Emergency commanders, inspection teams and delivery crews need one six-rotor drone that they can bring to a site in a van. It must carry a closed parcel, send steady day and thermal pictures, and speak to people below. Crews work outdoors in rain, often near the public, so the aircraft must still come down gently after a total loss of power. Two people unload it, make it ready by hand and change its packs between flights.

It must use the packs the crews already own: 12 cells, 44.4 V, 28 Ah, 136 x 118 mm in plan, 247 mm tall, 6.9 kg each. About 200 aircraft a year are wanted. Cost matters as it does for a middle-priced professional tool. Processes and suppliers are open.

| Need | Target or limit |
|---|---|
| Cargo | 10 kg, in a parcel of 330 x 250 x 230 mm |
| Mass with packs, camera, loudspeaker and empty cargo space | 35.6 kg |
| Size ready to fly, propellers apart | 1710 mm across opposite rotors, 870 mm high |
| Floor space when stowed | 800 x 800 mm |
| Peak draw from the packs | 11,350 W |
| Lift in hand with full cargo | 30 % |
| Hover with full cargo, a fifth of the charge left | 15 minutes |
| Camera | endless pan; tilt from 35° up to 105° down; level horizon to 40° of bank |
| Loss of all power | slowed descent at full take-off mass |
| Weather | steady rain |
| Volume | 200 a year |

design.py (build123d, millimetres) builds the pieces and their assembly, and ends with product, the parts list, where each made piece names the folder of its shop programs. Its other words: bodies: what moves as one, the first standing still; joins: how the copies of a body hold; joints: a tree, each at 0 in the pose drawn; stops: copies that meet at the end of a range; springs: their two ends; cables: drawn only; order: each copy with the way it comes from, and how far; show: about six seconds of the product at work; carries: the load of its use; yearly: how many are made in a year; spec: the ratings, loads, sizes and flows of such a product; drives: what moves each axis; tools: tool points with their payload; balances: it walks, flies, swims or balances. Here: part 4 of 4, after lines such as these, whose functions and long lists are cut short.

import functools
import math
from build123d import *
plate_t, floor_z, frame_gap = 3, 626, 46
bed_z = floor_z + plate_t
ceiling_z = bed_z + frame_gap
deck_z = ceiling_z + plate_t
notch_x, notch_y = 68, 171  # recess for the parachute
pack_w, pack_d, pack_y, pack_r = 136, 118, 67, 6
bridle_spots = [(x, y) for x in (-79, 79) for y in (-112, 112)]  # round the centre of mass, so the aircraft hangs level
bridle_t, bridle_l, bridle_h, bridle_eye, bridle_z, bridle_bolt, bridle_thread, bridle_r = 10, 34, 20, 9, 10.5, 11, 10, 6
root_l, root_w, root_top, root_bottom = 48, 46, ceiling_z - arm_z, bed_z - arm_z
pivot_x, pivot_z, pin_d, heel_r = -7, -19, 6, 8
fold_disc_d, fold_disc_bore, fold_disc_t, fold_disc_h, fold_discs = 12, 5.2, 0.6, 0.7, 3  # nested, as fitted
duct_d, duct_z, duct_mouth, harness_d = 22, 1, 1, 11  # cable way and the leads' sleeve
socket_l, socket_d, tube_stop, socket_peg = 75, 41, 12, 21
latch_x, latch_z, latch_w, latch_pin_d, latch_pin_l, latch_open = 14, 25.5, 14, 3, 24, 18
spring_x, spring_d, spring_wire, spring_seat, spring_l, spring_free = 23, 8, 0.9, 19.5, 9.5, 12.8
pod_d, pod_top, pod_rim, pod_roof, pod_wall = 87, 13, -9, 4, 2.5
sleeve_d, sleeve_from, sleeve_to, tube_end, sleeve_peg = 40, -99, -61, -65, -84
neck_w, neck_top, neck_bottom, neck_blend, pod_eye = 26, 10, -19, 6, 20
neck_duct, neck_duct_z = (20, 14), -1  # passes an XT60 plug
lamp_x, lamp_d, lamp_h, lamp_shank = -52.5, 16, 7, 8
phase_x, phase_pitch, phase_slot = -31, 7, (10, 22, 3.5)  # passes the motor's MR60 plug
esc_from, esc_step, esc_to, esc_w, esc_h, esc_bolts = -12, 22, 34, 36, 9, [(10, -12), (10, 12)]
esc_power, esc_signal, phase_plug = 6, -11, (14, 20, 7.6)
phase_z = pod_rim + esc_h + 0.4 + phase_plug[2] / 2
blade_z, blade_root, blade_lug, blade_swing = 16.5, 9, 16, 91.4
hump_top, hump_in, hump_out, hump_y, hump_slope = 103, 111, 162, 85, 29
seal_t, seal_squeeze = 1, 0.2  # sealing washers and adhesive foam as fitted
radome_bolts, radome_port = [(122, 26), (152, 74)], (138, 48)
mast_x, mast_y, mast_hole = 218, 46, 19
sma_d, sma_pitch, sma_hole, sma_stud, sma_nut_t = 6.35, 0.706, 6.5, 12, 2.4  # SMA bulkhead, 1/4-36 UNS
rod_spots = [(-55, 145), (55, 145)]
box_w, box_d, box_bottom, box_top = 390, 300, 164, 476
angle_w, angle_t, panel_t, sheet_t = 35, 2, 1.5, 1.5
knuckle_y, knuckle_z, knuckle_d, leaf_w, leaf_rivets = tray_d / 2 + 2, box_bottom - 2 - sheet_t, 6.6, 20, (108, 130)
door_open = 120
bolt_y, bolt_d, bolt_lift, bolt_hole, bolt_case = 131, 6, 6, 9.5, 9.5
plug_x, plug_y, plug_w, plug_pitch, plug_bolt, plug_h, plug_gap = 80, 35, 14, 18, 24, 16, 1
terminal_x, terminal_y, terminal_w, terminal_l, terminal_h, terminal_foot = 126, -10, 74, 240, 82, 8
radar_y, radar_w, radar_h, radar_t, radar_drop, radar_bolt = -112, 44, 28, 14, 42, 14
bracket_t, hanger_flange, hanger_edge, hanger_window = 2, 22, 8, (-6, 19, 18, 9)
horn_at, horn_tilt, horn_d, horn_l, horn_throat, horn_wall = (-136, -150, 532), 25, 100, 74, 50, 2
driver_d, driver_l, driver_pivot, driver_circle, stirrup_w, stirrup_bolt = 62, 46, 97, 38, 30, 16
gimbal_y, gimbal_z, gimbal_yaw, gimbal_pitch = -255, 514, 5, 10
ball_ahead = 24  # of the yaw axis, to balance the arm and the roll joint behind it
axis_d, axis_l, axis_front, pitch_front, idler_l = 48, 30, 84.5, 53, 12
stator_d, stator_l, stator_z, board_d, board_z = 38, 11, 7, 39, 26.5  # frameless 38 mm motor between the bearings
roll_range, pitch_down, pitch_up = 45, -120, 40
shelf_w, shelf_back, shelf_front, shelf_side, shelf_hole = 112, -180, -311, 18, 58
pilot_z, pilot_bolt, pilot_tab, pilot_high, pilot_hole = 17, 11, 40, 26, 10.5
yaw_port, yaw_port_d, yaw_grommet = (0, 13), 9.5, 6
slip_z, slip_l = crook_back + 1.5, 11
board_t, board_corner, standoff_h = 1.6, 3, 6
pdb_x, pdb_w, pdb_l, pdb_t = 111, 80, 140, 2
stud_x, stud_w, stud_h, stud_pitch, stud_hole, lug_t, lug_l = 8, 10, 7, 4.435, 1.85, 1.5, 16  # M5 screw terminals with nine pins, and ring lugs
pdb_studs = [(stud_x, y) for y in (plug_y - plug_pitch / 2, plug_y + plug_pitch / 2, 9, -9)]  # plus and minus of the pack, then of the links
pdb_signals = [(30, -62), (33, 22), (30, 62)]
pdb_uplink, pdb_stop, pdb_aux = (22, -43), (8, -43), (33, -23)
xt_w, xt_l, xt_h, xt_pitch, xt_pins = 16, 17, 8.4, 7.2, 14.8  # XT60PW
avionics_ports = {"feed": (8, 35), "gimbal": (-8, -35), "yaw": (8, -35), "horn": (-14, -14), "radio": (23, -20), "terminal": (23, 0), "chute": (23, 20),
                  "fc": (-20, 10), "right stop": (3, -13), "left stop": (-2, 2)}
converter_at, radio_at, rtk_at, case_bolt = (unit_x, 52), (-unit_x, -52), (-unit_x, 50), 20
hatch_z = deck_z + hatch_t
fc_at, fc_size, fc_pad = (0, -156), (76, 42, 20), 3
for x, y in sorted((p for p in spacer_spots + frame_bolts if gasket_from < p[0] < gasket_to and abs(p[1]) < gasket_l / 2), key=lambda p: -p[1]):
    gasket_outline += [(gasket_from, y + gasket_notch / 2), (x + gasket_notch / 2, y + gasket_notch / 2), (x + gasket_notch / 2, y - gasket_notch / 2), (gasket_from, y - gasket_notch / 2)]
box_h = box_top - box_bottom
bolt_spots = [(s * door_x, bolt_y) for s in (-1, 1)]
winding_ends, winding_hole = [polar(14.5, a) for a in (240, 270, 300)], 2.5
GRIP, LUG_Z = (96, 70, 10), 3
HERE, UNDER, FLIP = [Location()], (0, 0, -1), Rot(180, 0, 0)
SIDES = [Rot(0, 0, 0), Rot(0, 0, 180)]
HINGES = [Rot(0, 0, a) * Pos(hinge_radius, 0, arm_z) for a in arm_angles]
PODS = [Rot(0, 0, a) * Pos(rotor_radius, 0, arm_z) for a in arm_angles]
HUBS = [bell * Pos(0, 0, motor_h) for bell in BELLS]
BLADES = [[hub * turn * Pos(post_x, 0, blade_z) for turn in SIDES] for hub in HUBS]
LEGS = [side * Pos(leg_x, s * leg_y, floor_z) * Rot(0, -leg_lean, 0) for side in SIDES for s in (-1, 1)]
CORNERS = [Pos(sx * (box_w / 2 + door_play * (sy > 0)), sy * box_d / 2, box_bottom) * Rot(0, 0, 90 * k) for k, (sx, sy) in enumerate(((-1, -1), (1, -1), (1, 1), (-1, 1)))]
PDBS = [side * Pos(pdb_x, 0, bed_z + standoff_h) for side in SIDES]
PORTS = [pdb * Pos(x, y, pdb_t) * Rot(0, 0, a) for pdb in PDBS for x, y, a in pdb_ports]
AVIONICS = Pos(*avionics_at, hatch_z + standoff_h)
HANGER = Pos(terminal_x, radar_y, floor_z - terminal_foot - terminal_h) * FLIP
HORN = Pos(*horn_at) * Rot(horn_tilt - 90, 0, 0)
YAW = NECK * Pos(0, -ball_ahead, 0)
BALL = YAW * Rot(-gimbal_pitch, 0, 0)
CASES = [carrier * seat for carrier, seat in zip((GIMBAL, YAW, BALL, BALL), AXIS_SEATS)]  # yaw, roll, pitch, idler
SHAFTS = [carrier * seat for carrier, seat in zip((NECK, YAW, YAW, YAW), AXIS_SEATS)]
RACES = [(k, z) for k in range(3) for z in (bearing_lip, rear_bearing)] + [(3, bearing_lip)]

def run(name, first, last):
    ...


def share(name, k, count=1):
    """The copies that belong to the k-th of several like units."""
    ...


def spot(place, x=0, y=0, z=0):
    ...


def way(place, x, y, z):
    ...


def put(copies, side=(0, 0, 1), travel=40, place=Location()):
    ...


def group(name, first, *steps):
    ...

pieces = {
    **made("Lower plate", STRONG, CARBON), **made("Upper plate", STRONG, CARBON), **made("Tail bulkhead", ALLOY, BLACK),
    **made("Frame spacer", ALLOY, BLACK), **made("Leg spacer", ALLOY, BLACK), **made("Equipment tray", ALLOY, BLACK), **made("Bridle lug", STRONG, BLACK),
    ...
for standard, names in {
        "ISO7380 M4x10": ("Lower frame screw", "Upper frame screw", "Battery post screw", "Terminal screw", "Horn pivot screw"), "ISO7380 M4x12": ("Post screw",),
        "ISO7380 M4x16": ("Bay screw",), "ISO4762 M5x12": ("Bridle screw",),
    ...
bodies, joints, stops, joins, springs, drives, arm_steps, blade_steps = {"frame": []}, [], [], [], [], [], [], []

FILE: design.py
for k, (hinge, pod, hub_place) in enumerate(zip(HINGES, PODS, HUBS)):
    n = k + 1
    one = lambda name: f"{name}-{n}"
    blades = share("CCW blade" if k % 2 else "CW blade", k // 2, 2)
    stator_parts = [one("Motor base"), one("Motor stator"), one("Motor winding"), *share("Motor bearing", k, 2)]
    bell_parts = [one("Motor magnet ring"), one("Motor bell"), one("Motor circlip")]
    bushes, linings, blade_bushes = (share(name, k, 2) for name in ("Hinge bush", "Hinge lining", "Blade bush"))
    lid_screws, tube_screws = share("Lid screw", k, 6), share("Tube screw", k, 4)
    bodies[f"arm {n}"] = [*map(one, ("Arm socket", "Latch pin", "Latch spring", "Arm tube", "Motor mount", "Cable bush", "Position lamp", "Pod lid", "Speed controller",
                                     "Controller plug", "Phase plug")),
                          *bushes, *linings, *share("Clamp screw", k, 2), *tube_screws, *lid_screws, *share("Motor screw", k, 4), *stator_parts]
    bodies[f"latch {n}"] = [one("Fold latch")]
    bodies[f"rotor {n}"] = [*bell_parts, one("Propeller hub"), one("Hub plate"), *share("Hub screw", k, 4), *share("Post screw", k, 2), *share("Blade washer", k, 2),
                            *share("Disc spring", k, 2)]
    joints += [
        {"name": f"fold {n}", "type": "hinge", "on": "frame", "moves": f"arm {n}", "at": spot(hinge, pivot_x, 0, pivot_z), "axis": way(hinge, 0, 1, 0), "range": [0, 90],
         "after": {f"latch {n}": latch_open, f"blade {n}a": 90, f"blade {n}b": -90}, "holds_by": [linings[1], one("Pressure plate")]},
        {"name": f"latch {n}", "type": "hinge", "on": f"arm {n}", "moves": f"latch {n}", "at": spot(hinge, latch_x, 0, latch_z), "axis": way(hinge, 0, 1, 0), "range": [0, latch_open]},
        {"name": f"rotor {n}", "type": "hinge", "on": f"arm {n}", "moves": f"rotor {n}", "at": spot(hub_place), "axis": [0, 0, 1]}]
    for letter, blade, tang, eye, place, washer in zip("ab", blades, share("Blade tang", k, 2), blade_bushes, BLADES[k], share("Disc spring", k, 2)[::-1]):
        bodies[f"blade {n}{letter}"] = [blade, tang, eye]
        joins += [[eye, tang, "press"], [blade, tang, "overmould"], [blade, eye, "overmould"]]
        joints.append({"name": f"blade {n}{letter}", "type": "hinge", "on": f"rotor {n}", "moves": f"blade {n}{letter}", "at": spot(place), "axis": [0, 0, 1],
                       "range": [-blade_swing, blade_swing], "holds_by": [washer, eye]})
        blade_steps += [group(f"blade {n}{letter}", [tang], put([eye]), put([blade], (1, 0, 0), 60, place)), put([f"@blade {n}{letter}"])]
    stops += [{"joint": f"fold {n}", "at": at, "between": [one("Arm socket"), one("Hinge root")]} for at in (0, 90)]
    stops += [{"joint": f"latch {n}", "at": at, "between": [one("Fold latch"), one(other)]} for at, other in ((0, "Hinge root"), (latch_open, "Arm socket"))]
    springs.append({"copy": one("Latch spring"), "from": [f"arm {n}", spot(hinge, spring_x, 0, spring_seat)], "to": [f"latch {n}", spot(hinge, spring_x, 0, spring_seat + spring_l)]})
    drives.append({"joint": f"rotor {n}", "by": [one("Motor stator"), one("Motor magnet ring")], "rated": 2.9, "peak": 4.1, "speed": 3900 * 6, "brake": False})
    joins += [[b, one("Arm socket"), "press"] for b in (*bushes, one("Latch pin"))]
    joins += [[lining, one("Arm socket"), "glue"] for lining in linings] + [[pin, seat, "press"] for pin in share("Root pin", k, 2) for seat in (one("Hinge root"), "Lower plate-1")]
    joins += [[one("Arm tube"), one("Arm socket"), "clamp"], [one("Arm tube"), one("Motor mount"), "glue"], [one("Position lamp"), one("Motor mount"), "glue"],
              [one("Cable bush"), one("Arm socket"), "glue"], [one("Harness grommet"), one("Hinge root"), "press"],
              [one("Power socket"), f"Distribution board-{k // 3 + 1}", "solder"], [one("Power plug"), one("Power socket"), "press"]]
    joins += [[one(plug), one("Speed controller"), "press"] for plug in ("Controller plug", "Phase plug")]  # plugs are held by their contacts, and pull out by hand
    arm_steps += [
        group(f"lid {n}", [one("Pod lid")], put([one("Speed controller")]), put(lid_screws[4:], UNDER), put([one("Controller plug"), one("Phase plug")], (-1, 0, 0), 40, pod)),
        group(f"socket {n}", [one("Arm socket")], put([one("Cable bush")], (1, 0, 0), 80, pod),
              *[put([name], (0, s, 0), 25, pod) for s, pair in zip((-1, 1), zip(bushes, linings)) for name in pair]),
        group(f"arm {n}", [one("Motor mount")], put([one("Arm tube")], (-1, 0, 0), 50, pod), put([f"@socket {n}"], (-1, 0, 0), 80, pod),
              put(tube_screws[:2], (0, -1, 0), 20, pod), put(tube_screws[2:] + share("Clamp screw", k, 2), (0, 1, 0), 30, pod),
              put([one("Position lamp")], UNDER), put(stator_parts + bell_parts), put(share("Motor screw", k, 4), UNDER), put([f"@lid {n}"], UNDER), put(lid_screws[:4], UNDER)),
        put([f"@arm {n}"], (1, 0, 0), 40, hinge), put([one("Pressure plate")], UNDER, 20), put([one("Hinge pin")], (0, 1, 0), 60, hinge),
        *[put([name], (0, -1, 0), 15, hinge) for name in (*share("Hinge disc spring", k, fold_discs), one("Hinge nut"))]]
arm_steps += [put(run("Latch spring", 1, 6)), put(run("Fold latch", 1, 6)), *[put(share("Latch pin", k), (0, 1, 0), 40, hinge) for k, hinge in enumerate(HINGES)]]
propeller_steps = [put(run("Propeller hub", 1, 6)), put(run("Blade washer", 1, 12)), *blade_steps, put(run("Disc spring", 1, 12)),
                   put(run("Hub plate", 1, 6)), put(run("Post screw", 1, 12)), put(run("Hub screw", 1, 24))]

# Three like gimbal joints and the idler
housed, turning, axis_steps, windows = [], [], [], ["Thermal window-1", "Zoom window-1"]
for k, (name, place) in enumerate(zip(("yaw", "roll", "pitch", "idler"), SHAFTS)):
    case, shaft = (f"Axis housing-{k + 1}", f"Axis shaft-{k + 1}") if k < 3 else ("Idler housing-1", "Idler shaft-1")
    rings = [(f"Bearing outer ring-{i + 1}", f"Bearing inner ring-{i + 1}") for i, race in enumerate(RACES) if race[0] == k]
    coil, magnet, carrier, lock, encoder, driver = (share(part, k) if k < 3 else [] for part in (
        "Gimbal stator", "Gimbal rotor", "Bearing carrier", "Lock ring", "Encoder ring", "Axis driver"))
    outers, inners = zip(*rings)
    housed.append([case, *outers, *coil, *carrier, *driver])
    turning.append([shaft, *inners, *magnet, *lock, *encoder])
    joins += [[inner, shaft, "press"] for inner in inners]
    if k < 3:
        joins += [[copy, case, "glue"] for copy in (outers[0], *coil, *carrier, *driver)] + [[outers[1], *carrier, "glue"], [*magnet, shaft, "glue"], [*encoder, *lock, "glue"]]
    axis_steps.append(group(f"{name} joint", [case], put(list(rings[0]), (0, 0, 1), 40, place), put([shaft], UNDER, 40, place),
                            *[put(list(some), (0, 0, 1), 30, place) for some in (coil + magnet, carrier, *rings[1:], lock, encoder, driver) if some],
                            *([put(run("Stop screw", 1, 2), UNDER, 15, place)] if name == "roll" else [])))
bodies["gimbal arm"] = [*turning[0], *housed[1], "Slip ring rotor-1", "Yaw arm-1", *run("Output screw", 1, 4), *run("Roll screw", 1, 4), *run("Stop screw", 1, 2)]
bodies["gimbal yoke"] = [*turning[1], *turning[2], *turning[3], "Pitch yoke-1", "Shaft liner-1", *run("Output screw", 5, 8), *run("Yoke screw", 1, 8),
                         *run("Side cap", 1, 2), *run("Cap screw", 1, 4), *run("Stop pin", 1, 3), *run("Pitch dowel", 1, 2)]
bodies["gimbal ball"] = [*housed[2], *housed[3], "Ball front-1", "Ball rear-1", *run("Ball screw", 1, 8), *windows, "Camera plate-1",
                         "Thermal camera-1", "Zoom camera-1", *run("Camera screw", 1, 4), *run("Camera plate screw", 1, 4), "Trim weight-1", "Trim screw-1"]
joints += [{"name": "yaw", "type": "hinge", "on": "frame", "moves": "gimbal arm", "at": spot(SHAFTS[0]), "axis": [0, 0, 1]},
           {"name": "roll", "type": "hinge", "on": "gimbal arm", "moves": "gimbal yoke", "at": spot(SHAFTS[1]), "axis": way(YAW, 0, 1, 0), "range": [-roll_range, roll_range]},
           {"name": "pitch", "type": "hinge", "on": "gimbal yoke", "moves": "gimbal ball", "at": spot(YAW), "axis": way(YAW, -1, 0, 0),
            "range": [pitch_down - gimbal_pitch, pitch_up - gimbal_pitch]}]
drives += [{"joint": name, "by": [f"Gimbal stator-{k}", f"Gimbal rotor-{k}"], "rated": 0.1, "peak": 0.3, "speed": 100, "brake": False} for k, name in enumerate(("yaw", "roll", "pitch"), 1)]

gimbal_steps = [
    *axis_steps,
    group("ball rear", ["Ball rear-1"], put(["Trim weight-1"], (0, -1, 0), 60, BALL), put(["Trim screw-1"], (0, -1, 0), 60, BALL)),
    group("cameras", ["Camera plate-1"], put(["Thermal camera-1", "Zoom camera-1"], (0, 1, 0), 30, BALL), put(run("Camera screw", 1, 4), (0, -1, 0), 25, BALL)),
    group("ball", ["Ball front-1"], put(windows, (0, -1, 0), 30, BALL), put(["@cameras"], (0, 1, 0), 70, BALL), put(run("Camera plate screw", 1, 4), (0, 1, 0), 90, BALL),
          put(["@pitch joint"], (0, 1, 0), 80, BALL), put(["@idler joint"], (0, 1, 0), 80, BALL), put(["@ball rear"], (0, 1, 0), 80, BALL),
          put(run("Ball screw", 1, 4), (1, 0, 0), 20, BALL), put(run("Ball screw", 5, 8), (-1, 0, 0), 20, BALL)),
    group("yoke", ["Pitch yoke-1"], put(run("Stop pin", 1, 2), (0, 1, 0), 15, YAW), put(["@roll joint"], (0, 1, 0), 20, YAW), put(run("Output screw", 5, 8), (0, -1, 0), 30, YAW),
          put(["@ball"], (0, -1, 0), 120, YAW), put(["Stop pin-3"], (1, 0, 0), 15, YAW), put(["Shaft liner-1"], (-1, 0, 0), 25, YAW),
          *[put(some, (s, 0, 0), 25, YAW) for i, s in enumerate((1, -1)) for some in (share("Pitch dowel", i), share("Yoke screw", i, 4), share("Side cap", i), share("Cap screw", i, 2))]),
    group("gimbal", ["Yaw arm-1"], put(["@yaw joint"]), put(run("Output screw", 1, 4), UNDER), put(["@yoke"], UNDER, 170), put(run("Roll screw", 1, 4), (0, 1, 0), 25, YAW),
          put(["Gimbal collar-1"]), put(["Slip ring case-1", "Slip ring rotor-1"])),
    put(["@gimbal"], UNDER, 60), put(run("Collar screw", 1, 4), travel=60)]

leg_steps = []
for k, side in enumerate(SIDES):
    legs = LEGS[2 * k:2 * k + 2]
    leg_steps += [group(f"leg {k + 1}", share("Skid", k), *[put([f"Skid tee-{2 * k + i + 1}"], (0, s, 0), 230, side) for i, s in enumerate((-1, 1))],
                        put(share("Leg strut", k, 2), (0, 0, 1), 45, legs[0]), put(share("Leg socket", k, 2), (0, 0, 1), 60, legs[0]),
                        *[put([f"Skid sleeve-{2 * k + i + 1}"], (0, s, 0), 130, side) for i, s in enumerate((-1, 1))]),
                  put([f"@leg {k + 1}"], UNDER, 60), put(share("Leg bolt", k, 6), travel=80)]
    for n in (2 * k + 1, 2 * k + 2):
        joins += [[f"{a}-{n}", b, "glue"] for a, b in (("Leg socket", f"Leg strut-{n}"), ("Skid tee", f"Leg strut-{n}"), ("Skid tee", f"Skid-{k + 1}"), ("Skid sleeve", f"Skid-{k + 1}"))]
# Clinch nuts and bolt cases are pressed until the sheet flows into their undercut
joins += [[f"Bay nut-{n}", "Battery bay-1", "press"] for n in range(1, 5)] + [[f"Bolt case-{n}", "Box lid-1", "press"] for n in (1, 2)]
joins += [[f"Bracket nut-{n}", "Horn stirrup-1" if n < 3 else "Gimbal shelf-1", "press"] for n in range(1, 7)]
joins += [[a, b, "glue"] for a, b in (*[(name, "Battery bay-1") for name in run("Battery pad", 1, 4)], *[(name, "Lower plate-1") for name in run("Leg spacer", 1, 12)],
                                      *[(name, "Upper plate-1") for name in run("Pack well", 1, 2) + run("Cover gasket", 1, 2) + ["Nose gasket-1"]],
                                      ("Damping pad-1", "Lower plate-1"), ("Flight controller-1", "Damping pad-1"),
                                      ("Antenna pad-1", "Right cover-1"), ("GNSS antenna-1", "Antenna pad-1"),
                                      *[(name, "Ball front-1") for name in windows], ("Slip ring case-1", "Gimbal collar-1"),
                                      ("Slip ring rotor-1", "Axis shaft-1"), ("Shaft liner-1", "Idler shaft-1"))]
joins += [[name, "Pitch yoke-1", "press"] for name in run("Stop pin", 1, 3) + run("Pitch dowel", 1, 2)]
joins += [[f"Board terminal-{n}", f"Distribution board-{(n + 3) // 4}", "solder"] for n in range(1, 9)]
# Each pack is bought whole, in a hard case with its lid and pins; its cells are not drawn
joins += [[f"Battery top-{n}", f"Battery-{n}", "glue"] for n in (1, 2)] + [[f"Pack pin-{n}", f"Battery-{(n + 1) // 2}", "solder"] for n in range(1, 5)]
joins.append(["Parachute cap-1", "Parachute-1", "press"])  # as bought; it clips on until the launcher throws it off

door_bolts = {f"door bolt {n}": bolt_lift for n in (1, 2)}
bodies["door"] = ["Box door-1", "Right door angle-1", "Left door angle-1", *run("Hinge strap", 1, 2), *run("Door keeper", 1, 2), *run("Strap rivet", 1, 8), *run("Door rivet", 1, 4)]
joints.append({"name": "door", "type": "hinge", "on": "frame", "moves": "door", "at": [0, knuckle_y, knuckle_z], "axis": [-1, 0, 0], "range": [0, door_open],
               "after": door_bolts, "holds_by": ["Door bolt-1", "Door keeper-1"]})
for n, (name, (x, y)) in enumerate(zip(door_bolts, bolt_spots), 1):
    bodies[name] = [f"Door bolt-{n}"]
    joints.append({"name": name, "type": "slide", "on": "frame", "moves": name, "at": [x, y, box_top], "axis": [0, 0, 1], "range": [0, bolt_lift]})
    stops += [{"joint": name, "at": at, "between": [f"Door bolt-{n}", f"Bolt case-{n}"]} for at in (0, bolt_lift)]


def through_hatch(copies, place, *moves):
    """Comes down through the open hatch; the moves lead from its place to there."""
    return {"put": copies, "path": [*[way(place, *move) for move in moves], [0, 0, 60]]}


order = [
    {"put": ["Lower plate-1"]}, put(run("Floor grommet", 1, 4)), put(run("Leg spacer", 1, 12)),
    put(run("Board post", 1, 8)), put(run("Post nut", 1, 8), UNDER), put(run("Drop antenna", 1, 4), UNDER), put(run("Antenna nut", 1, 4)),
    put(run("Hinge root", 1, 6) + ["Tail bulkhead-1"]), put(run("Root pin", 1, 12), UNDER), put(run("Lower frame screw", 1, 26), UNDER), put(run("Frame spacer", 1, 4)),
    group("bay", ["Battery bay-1"], put(run("Bay nut", 1, 4)), put(["Bay end-1"], (0, 1, 0)), put(["Bay end-2"], (0, -1, 0)),
          put(run("Bay rivet", 1, 4), (1, 0, 0), 15), put(run("Bay rivet", 5, 8), (-1, 0, 0), 15), put(run("Battery pad", 1, 4), travel=160)),
    put(["@bay"], UNDER), put(run("Bay rail", 1, 2), UNDER, 160), put(run("Bay screw", 1, 4), UNDER),
    group("stirrup", ["Horn stirrup-1"], put(run("Bracket nut", 1, 2), UNDER, 80)),
    group("horn", ["Horn driver-1"], put(["Horn-1"], UNDER, 20, HORN), put(run("Horn screw", 1, 3), UNDER, 90, HORN), put(["@stirrup"], travel=70),
          put(["Horn pivot screw-1"], (-1, 0, 0), 20), put(["Horn pivot screw-2"], (1, 0, 0), 20)),
    put(["@horn"], UNDER, 180), put(run("Bracket screw", 1, 2)),
    group("terminal", ["Link terminal-1"], put(["Radar hanger-1"], UNDER), put(run("Hanger screw", 1, 2), UNDER, 70), put(["Radar-1"], (0, -1, 0)), put(run("Radar screw", 1, 2), (0, 1, 0))),
    put(["@terminal"], UNDER, 160), put(run("Terminal screw", 1, 4)),
    *[step for k in range(2) for step in (group(f"power board {k + 1}", share("Distribution board", k), put(share("Power socket", k, 3) + share("Board terminal", k, 4))),
                                            put([f"@power board {k + 1}"], travel=60))],
    put(run("Board screw", 1, 8)), put(["Damping pad-1"], travel=60), put(["Flight controller-1"], travel=60),
    group("deck", ["Upper plate-1"], put(run("Nose post", 1, 3) + run("Battery post", 1, 4) + run("Bridle lug", 1, 4)),
          *[put(share("Battery socket", k) + share("Socket contact", k, 2)) for k in range(2)],
          put(run("Post nut", 15, 17) + run("Case screw", 7, 10) + run("Battery post screw", 1, 4) + run("Bridle screw", 1, 8), UNDER),
          put(run("Stub antenna", 1, 2) + run("Whip antenna", 1, 2) + run("Rod antenna", 1, 2)), put(run("Antenna nut", 5, 10), UNDER)),
    put(["@deck"]), put(run("Upper frame screw", 1, 30)), put(run("Pack well", 1, 2), travel=220),
    *leg_steps, *arm_steps,
    group("shelf", ["Gimbal shelf-1"], put(run("Bracket nut", 3, 6)), put(["Pilot camera-1"], (0, 1, 0)), put(run("Pilot camera screw", 1, 2), (0, -1, 0), 15),
          put(run("Damper", 1, 4)), put(run("Damper screw", 1, 4), UNDER), put(["Damper plate-1"]), put(run("Damper screw", 5, 8)), put(["Gimbal grommet-1"])),
    put(["@shelf"], (0, -1, 0), 70), put(run("Bracket screw", 3, 6), UNDER), *gimbal_steps,
    # The leads are plugged and screwed on through the two hatches, which the trays then close
    *[put(share("Harness grommet", k), (-1, 0, 0), 10, hinge) for k, hinge in enumerate(HINGES)],
    *[through_hatch(share("Power plug", k), port, (12, 0, 0)) for k, port in enumerate(PORTS)],
    *[through_hatch(share("Ring lug", k, 4), side, (0, 0, 14), (12, 0, 0)) for k, side in enumerate(SIDES)], put(run("Lug screw", 1, 8), travel=60),
    group("right tray", ["Equipment tray-1"], put(run("Board post", 9, 12) + ["Hump post-1", "Converter-1"]), put(run("Post nut", 9, 13) + run("Case screw", 1, 2), UNDER),
          put(["Avionics board-1"]), put(run("Board screw", 9, 12))),
    group("left tray", ["Equipment tray-2"], put(["Hump post-2", "Radio-1", "RTK receiver-1"]), put(["Post nut-14", *run("Case screw", 3, 6)], UNDER)),
    put(["@right tray"]), put(["@left tray"]), put(run("Tray screw", 1, 8)), put(run("Cover gasket", 1, 2) + ["Nose gasket-1"]),
    put(["Parachute-1", "Parachute cap-1"], (0, 1, 0), 90), put(run("Parachute screw", 1, 4), (0, 1, 0), 80),
    group("right cover", ["Right cover-1"], put(["Antenna pad-1", *run("Sealing washer", 6, 7)]), put(["GNSS antenna-1"]), put(["Radome-1"]), put(run("Radome screw", 1, 2), UNDER, 120),
          put(run("Vent plug", 1, 2), (0, -1, 1), 10)),
    group("left cover", ["Left cover-1"], put(run("Vent plug", 3, 4), (0, -1, 1), 10)),
    put(run("Cover spacer", 1, 4)), put(["@right cover"], travel=250), put(["@left cover"], travel=250), put(["Nose cover-1"], travel=80),
    put(run("Sealing washer", 1, 5)), put(run("Deck screw", 1, 4) + run("Cover screw", 1, 5)),
    group("box lid", ["Box lid-1"], put(run("Lid beam", 1, 2), UNDER, 50), put(run("Beam rivet", 1, 4)), *[put(share("Bolt case", k) + share("Door bolt", k)) for k in range(2)]),
    group("door", ["Box door-1"], put(["Right door angle-1", "Left door angle-1"], (0, 1, 0)), put(run("Door rivet", 1, 4), (0, 1, 0), 15),
          *[put(share("Hinge leaf", k) + share("Hinge strap", k), (0, -1, 0)) for k in range(2)], put(run("Door keeper", 1, 2), (0, -1, 0)), put(run("Strap rivet", 1, 8), (0, 1, 0), 15)),
    group("box", ["Box floor-1"], put(["Box end panel-1"], (0, -1, 0)), put(["Box side panel-1"], (-1, 0, 0)), put(["Box side panel-2"], (1, 0, 0)),
          *[put(share("Box angle", k), (-0.7, -0.7, 0), 40, corner) for k, corner in enumerate(CORNERS[:2])],
          put(["@door"], (0, 1, 0), 60), put(run("Tray rivet", 13, 16), UNDER, 15), put(["@box lid"], travel=60),
          put(run("Floor rivet", 1, 2) + run("Panel rivet", 1, 10), (0, -1, 0), 15),
          *[put(share("Floor rivet", k + 1, 2) + run("Panel rivet", 11 + 4 * k, 14 + 4 * k) + share("Tray rivet", k, 6), (s, 0, 0), 15) for k, s in enumerate((-1, 1))]),
    put(["@box"], UNDER, 60), put(run("Box lid screw", 1, 4), UNDER, box_h + 20),
    *propeller_steps,
    *[put(share("Battery", k) + share("Battery top", k) + share("Pack pin", k, 2), travel=260) for k in range(2)],
    put(run("Battery thumb screw", 1, 4)),
]


def owned(corner):
    return (corner[0], Vector(*corner[1])) if isinstance(corner[0], str) else ("frame", Vector(*corner))


def lead(d, colour, *corners, bend=3.3):
    """A cable through corners, (body, point) or a point on the frame, with each corner rounded to so many diameters."""
    owners, points = zip(*map(owned, corners))
    ways = [(b - a).normalized() for a, b in zip(points, points[1:])]
    marks = [(owners[0], points[0], ways[0])]
    for i, (before, after) in enumerate(zip(ways, ways[1:]), 1):
        reach = bend * d * math.tan(math.radians(before.get_angle(after)) / 2)
        marks += [(owners[i], points[i] - before * reach, before), (owners[i], points[i] + after * reach, after)] if reach > 0.2 else [(owners[i], points[i], after)]
    marks.append((owners[-1], points[-1], ways[-1]))
    return {"d": d, "finish": f"{colour} rubber", "through": [[body, [round(v, 2) for v in p], [round(v, 3) for v in t]] for body, p, t in marks]}


def twin(d, *corners, colours=("red", "black")):
    """Cores side by side, together as wide as d; bus cores are laid up with them."""
    owners, points = zip(*map(owned, corners))
    ways = [(b - a).normalized() for a, b in zip(points, points[1:])]
    sides, core = [ways[0].cross(next((w for w in ways if 1 < w.get_angle(ways[0]) < 179), Vector(1, 2, 3))).normalized()], d / len(colours)
    for before, after in zip(ways, ways[1:]):
        sides.append(sides[-1] - (before + after) * (sides[-1].dot(after) / (1 + before.dot(after))))
    offsets = [(a + b) / (1 + a.dot(b)) * (core + 0.04) for a, b in zip(sides[:1] + sides, sides + sides[-1:])]
    return [lead(round(core, 2), colour, *[(body, p + ((len(colours) - 1) / 2 - i) * off) for body, p, off in zip(owners, points, offsets)]) for i, colour in enumerate(colours)]


# Supply rails and what hangs on them
# 44.4 V, 256 A peak: two 12S packs, each fused, through their sockets (8 AWG, ring lugs) to two distribution boards, joined by a pair of links.
#   Each board feeds three speed controllers (60 A each, 43 A peak) through 12 AWG leads with an XT60 plug at each end, sleeved across the fold.
#   Each motor's three phase leads end in an MR60 plug. The controllers are sensorless, light the position lamps, take CAN and the stop line from their board, and report their current.
# 5.2 V, 2 x 1.5 A: each distribution board has a fused regulator on the packs' bus, which feeds one of the flight controller's two power inputs.
#   Either carries it alone, with the RTK receiver and the pilot's camera that it supplies. Nothing that keeps the aircraft flying hangs on 12 V.
# 12 V, 12 A: the converter on the right board's fused outlet feeds the avionics board, whose fused outlets feed the gimbal's slip ring (2.4 A), yaw driver (0.9 A),
#   horn (2.5 A), radio (0.7 A), link terminal (2 A, and from it the radar) and the charger of the parachute's cell.
#   Behind the slip ring 12 V and CAN go to the roll driver, the cameras and the pitch driver; each driver reads its own encoder ring.
# Video (blue): the zoom camera encodes its own and the thermal one, and sends both by Ethernet through the slip ring to the link terminal.
#   The terminal takes the pilot's camera too, and passes all three by Ethernet to the radio.
# Stop (yellow): before it fires, the parachute drives the stop line high from its own cell. The line runs over the avionics board to both distribution boards
#   and all six controllers, past the flight controller; a broken lead leaves it low. The parachute's latching plug fits no other outlet. There are no brakes.
cables = []
sleeve_end, slack_from, slack_step, slack_swing, slack_waves = 90, 105, 40, 11, 9  # the leads snake in each tube, and give 40 mm as the arm folds
snake = [(slack_from, 0), *[(slack_from + (i + 0.5) * slack_step, slack_swing * (-1) ** i) for i in range(slack_waves)], (slack_from + slack_waves * slack_step, 0)]
lug_z, loft_z, esc_z = bed_z + standoff_h + pdb_t + stud_h + LUG_Z, 662, pod_rim + esc_h / 2
for k, (hinge, pod) in enumerate(zip(HINGES, PODS)):
    arm, (board, slot) = f"arm {k + 1}", divmod((k + 1) % 6, 3)
    port = PORTS[3 * board + slot]
    in_pod = lambda *points: [(arm, spot(pod, *p)) for p in points]
    fold = lambda y, z: [spot(hinge, -root_l + 8, y, duct_z + z), (arm, spot(hinge, tube_stop + 20, y, duct_z + z))]
    along = lambda y, z: [spot(hinge, -root_l - 12, y, duct_z + z), *fold(y, z), *[(arm, spot(hinge, x, y + swing, duct_z + z)) for x, swing in snake],
                          *in_pod((tube_end - 8, y, neck_duct_z + z))]
    for s, colour in ((1, "red"), (-1, "black")):
        side = s * xt_pitch / 2
        cables.append(lead(4.5, colour, spot(port, 12, side, xt_h / 2), spot(port, 20, side, xt_h / 2), *along(s * 2.3, 1.2),
                           *in_pod((-45, esc_power - 2.6 + s * 2.3, -2.2), (-28, esc_power + side, esc_z), (esc_from - 12, esc_power + side, esc_z))))
    cables.append(lead(2.5, "white", spot(PDBS[board], *pdb_signals[slot], pdb_t + 6), spot(PDBS[board], *pdb_signals[slot], pdb_t + 17), *along(0, -2.9),
                       *in_pod((-42, -4, -3), (-22, esc_signal, esc_z), (esc_from + 1, esc_signal, esc_z))))
    cables.append(lead(harness_d, "black", spot(hinge, -root_l - 5, 0, duct_z), *fold(0, 0), (arm, spot(hinge, sleeve_end, 0, duct_z))))
    cables += [lead(3, "black", *in_pod((esc_step - phase_plug[0], y, phase_z), (phase_x, y, phase_z), (phase_x, y, pod_top + 4))) for y in (-phase_pitch, 0, phase_pitch)]
    cables += twin(1.8, *in_pod((lamp_x, -1, neck_bottom + 8), (lamp_x, -1, -6.6), (-38, -1, -6.6), (-24, -6, esc_z), (esc_from + 1, -6, esc_z)))
lug_x = pdb_x + stud_x - lug_l
for side in SIDES:
    cables += [lead(7, colour, *[spot(side, x, y, z) for x, z in ((plug_x, ceiling_z), (plug_x, lug_z), (lug_x + 0.2, lug_z))]) for (_, y), colour in zip(pdb_studs[:2], ("red", "black"))]
for (_, y), rise, colour in zip(pdb_studs[2:], (-3, 4), ("red", "black")):
    half = [(lug_x, y, lug_z), (lug_x - 7, y, lug_z), (pack_w / 2 + 6, 0, lug_z + rise)]
    cables.append(lead(6, colour, *half, *[(-x, -y, z) for x, y, z in half[::-1]]))
outlet = {name: [spot(AVIONICS, x, y, board_t + 6), spot(AVIONICS, x, y, board_t + 15)] for name, (x, y) in avionics_ports.items()}
outlet_z = outlet["fc"][1][2]
down_front = lambda name: [*outlet[name], (outlet[name][0][0], -107, outlet_z), (outlet[name][0][0], -107, loft_z)]
down_side = lambda name, x, y: [*outlet[name], (x, y, outlet_z), (x, y, loft_z - 2)]
on_board = lambda k, at: [spot(PDBS[k], *at, pdb_t + 6), spot(PDBS[k], *at, loft_z - bed_z - standoff_h)]
to_terminal = lambda x, y, z: [(x, y, z), (x, y, floor_z - terminal_foot)]
fc_x, fc_y, fc_z, slip_top = fc_size[0] / 2, fc_at[1], bed_z + fc_pad + 11, gimbal_z + slip_z + slip_l
pilot_back = lambda x, way: [(way, -225, 655), (way, -280, 655), (x, -288, bed_z + pilot_z + 3), (x, shelf_front + bracket_t + 11, bed_z + pilot_z + 3)]
STOP = ("yellow", "black")
cables += [
    *twin(4, *on_board(0, pdb_aux), (183, -10, loft_z), (183, -10, 690), (183, 40, 690), (converter_at[0] + 29, 40, 690)),
    *twin(4, (outlet["feed"][0][0], 24, hatch_z + 22), (outlet["feed"][0][0], 24, 712), (*outlet["feed"][0][:2], 712), outlet["feed"][0]),
    lead(2, "white", *down_front("fc"), (70, fc_y + 12, fc_z), (fc_x, fc_y + 12, fc_z)),
    *twin(3, *down_front("gimbal"), (60, -165, loft_z), (-2, -235, 660), (-2, gimbal_y, 660), (-2, gimbal_y, slip_top)),
    *twin(2.4, *down_front("yaw"), (60, -172, 658), (0, -220, 656), (0, gimbal_y + yaw_port[1], 656), spot(CASES[0], *yaw_port, board_z + 3.2)),
    *twin(3, *down_front("horn"), (80, -140, loft_z), (-80, -140, loft_z), (-158, -100, loft_z), (-158, -22, loft_z), (-158, -22, 591.7), spot(HORN, -22, 0, horn_l + driver_l)),
    *twin(3, *down_side("terminal", 187, -22), *to_terminal(158, -22, 650)),
    *twin(3, *down_side("radio", 194, -16), (160, 100, 660), (80, 140, 660), (-80, 140, 660), (-160, 100, 660), (-183, -22, 660), (-183, -22, 690), (radio_at[0] - 30, -22, 690)),
    *twin(3, *outlet["chute"], (190, -10, outlet_z), (190, 40, outlet_z), (178, 92, outlet_z - 2), (140, 106, outlet_z - 4), (140, 106, 660), (70, 143, 660), (12, 143, 652), (12, notch_y, 652)),
    *twin(2, *down_front("right stop"), *on_board(0, pdb_stop)[::-1], colours=STOP),
    *twin(2, *down_front("left stop"), (80, -144, loft_z), (-80, -144, loft_z), (-122, -110, loft_z), *on_board(1, pdb_stop)[::-1], colours=STOP),
    *twin(2.4, spot(HANGER, 12, 7, radar_drop - radar_h / 2), spot(HANGER, 12, 7, 0)),
    lead(2, "white", (-fc_x, fc_y + 4, fc_z), (-70, fc_y + 4, fc_z), (-128, -106, loft_z), (-128, -106, 690), (-128, radio_at[1] - 40, 690)),
    *twin(2.4, (-fc_x, fc_y + 12, fc_z), (-64, fc_y + 12, fc_z), (-165, -85, 658), (-183, 12, 658), (-183, 12, 688), (-183, 30, 688), (rtk_at[0] - 26, 30, 688)),
    *twin(2.4, (-20, fc_y - 21, fc_z), (-20, -200, fc_z), *pilot_back(-6, -22)),
    *twin(3, *on_board(0, pdb_uplink), (128, -112, 658), (66, fc_y + 2, fc_z), (fc_x, fc_y + 2, fc_z)),
    *twin(3, *on_board(1, pdb_uplink), (-126, -112, 658), (-66, fc_y - 6, fc_z), (-fc_x, fc_y - 6, fc_z)),
    lead(1.8, "black", (*radome_port, floor_z + hump_top + seal_t), (*radome_port, 712), (122, 106, 702), (122, 106, 658), (167, 60, 654), (167, -90, 654), (66, fc_y - 8, fc_z), (fc_x, fc_y - 8, fc_z)),
    lead(3, "blue", (2, gimbal_y, slip_top), (2, gimbal_y, 663), (4, -235, 665), (64, -168, 666), (160, -100, 666), *to_terminal(160, -54, 666)),
    lead(3, "blue", *to_terminal(158, -49.5, 657)[::-1], (156, -100, 657), (85, -148, 657), (-85, -148, 657), (-150, -108, 657), (-150, -108, 692), (-150, radio_at[1] - 40, 692)),
    lead(2, "blue", *pilot_back(6, 22)[::-1], (66, -176, 654), (156, -104, 653), *to_terminal(156, -54, 653)),
]
# The bridle's four legs are hitched through the lugs, and lie beside the packs, taped down, as far as the canister
for x, y in bridle_spots:
    s, eye, top = math.copysign(1, x), deck_z + bridle_z + 1.5, deck_z + bridle_h
    knot, reach = (x, y, top + 12), bridle_t / 2 + 2.2
    trough = [(s * 91.5, -92, 717), (s * 91.5, 95, 717), (s * 76, 150, 700), (s * 46, 192.8, 687)] if y < 0 else [(s * 68, 152, 700), (s * 40, 187.4, 687)]
    cables += [lead(3, "black", knot, (x - reach, y, top), (x - reach, y, eye), (x + reach, y, eye), (x + reach, y, top), knot, bend=1.5), lead(3, "black", knot, *trough)]
mast_foot, drop_head = deck_z - sma_stud, floor_z + sma_stud
to_case = lambda y, z, x, end: [(-192, y, z), (-192, y, 692), (-192, end, 692), (x, end, 692)]
cables += [lead(1.8, "black", *corners) for corners in (
    [(mast_x, mast_y, mast_foot), (mast_x, mast_y, 655), *to_terminal(160, 24, 655)],
    [(226, 37, drop_head), (226, 37, 646), *to_terminal(157, 20, 646)], [(226, -37, drop_head), (226, -37, 646), *to_terminal(160, -25, 646)],
    [(*rod_spots[1], mast_foot), (*rod_spots[1], 654), (156, 108, 654), *to_terminal(156, 24.5, 654)],
    [(-mast_x, mast_y, mast_foot), (-mast_x, mast_y, 655), *to_case(22, 655, radio_at[0] - 30, -34)],
    [(-226, 37, drop_head), (-226, 37, 646), *to_case(17, 646, radio_at[0] - 30, -46)], [(-226, -37, drop_head), (-226, -37, 646), *to_case(-24, 646, radio_at[0] - 30, -58)],
    [(*rod_spots[0], mast_foot), (*rod_spots[0], 654), (-150, 110, 654), (-172, 30, 654), *to_case(8, 654, radio_at[0] - 30, -70)],
    [(-mast_x, -mast_y, mast_foot), (-mast_x, -mast_y, 655), *to_case(-18, 655, rtk_at[0] - 26, 44)],
    [(mast_x, -mast_y, mast_foot), (mast_x, -mast_y, 655), (175, -28, 655), (165, 90, 656), (80, 136, 656), (-80, 136, 656), (-136, 106, 656), (-136, 106, 689), (-136, rtk_at[1] + 32, 689)])]
in_arm, in_yoke, in_ball = (lambda *p, b=body, at=place: (b, spot(at, *p)) for body, place in (("gimbal arm", YAW), ("gimbal yoke", YAW), ("gimbal ball", BALL)))
GIMBAL_CORES = ("red", "blue", "black")
cables += [
    *twin(2.85, in_arm(0, ball_ahead - 2.4, slip_z - 10), in_arm(0, ball_ahead - 2.4, 78.3), in_arm(0, ball_ahead + 17.3, 78.3), in_arm(0, 118.3, 34.3), in_arm(0, 118.3, -3.2),
          in_arm(0, 112, -3.2), colours=GIMBAL_CORES),
    *twin(2.85, in_arm(2.2, 111, 0), in_yoke(2.2, 78.3, 0), in_yoke(-25, 78.3, 0), in_yoke(-61.3, 51.7, 0), in_yoke(-61.3, -1.8, 0), in_yoke(-48, -1.8, 0),
          in_ball(-33, -1.8, 0), in_ball(-33, -1.8, -18), in_ball(-18, -1.8, -18), colours=GIMBAL_CORES),
    *twin(2, in_ball(10, 6.6, -8), in_ball(10, 6.6, 0), in_ball(pitch_front - board_z - 3.2, 6.6, 0)), *twin(3, in_ball(0, 0, -8), in_ball(0, 0, 8), colours=GIMBAL_CORES),
    *[lead(1, "black", (body, spot(case, x, y, stator_z + stator_l - 0.5)), (body, spot(case, x, y, board_z)))
      for body, case in zip(("frame", "gimbal arm", "gimbal ball"), CASES) for x, y in winding_ends],
]


def spin(turns):
    return {f"rotor {n}": 360 * turns * (-1) ** n for n in range(1, 7)}


def all_arms(name, value):
    return {name.format(n): value for n in range(1, 7)}


product = {
    "name": "Six-rotor inspection and logistics drone",
    "yearly": 200,
    "pieces": pieces, "bodies": bodies, "joins": joins, "joints": joints, "stops": stops, "springs": springs, "drives": drives, "cables": cables, "order": order,
    "balances": True,
    "tools": [{"on": "Box floor-1", "at": [0, 0, box_bottom + sheet_t], "payload_kg": 10}],
    "carries": [{"on": ["Box floor-1"], "newtons": 100}],
    "spec": {"grams": 35600, "size": [1710, None, 870], "volts": 44.4, "watts": 11350, "loads": [{"on": "Motor mount-1", "newtons": 116, "way": [0, 0, 1]}]},
    "show": [
        {"move": door_bolts, "seconds": 0.2},
        {"move": {"door": 100}, "seconds": 0.6},
        {"move": {"door": 0}, "seconds": 0.5},
        {"move": dict.fromkeys(door_bolts, 0), "seconds": 0.2},
        {"move": {**spin(3), "yaw": 50, "pitch": -70}, "seconds": 1.1, "steady": True},
        {"move": {**spin(6), "yaw": -60, "pitch": -30, "roll": 30}, "seconds": 1.1, "steady": True},
        {"move": {**spin(9), "yaw": 0, "pitch": 0, "roll": 0}, "seconds": 1.1, "steady": True},
        {"move": {**all_arms("blade {}a", 90), **all_arms("blade {}b", -90), **all_arms("latch {}", latch_open)}, "seconds": 0.7},
        {"move": all_arms("fold {}", 90), "seconds": 1.1},
    ],
}
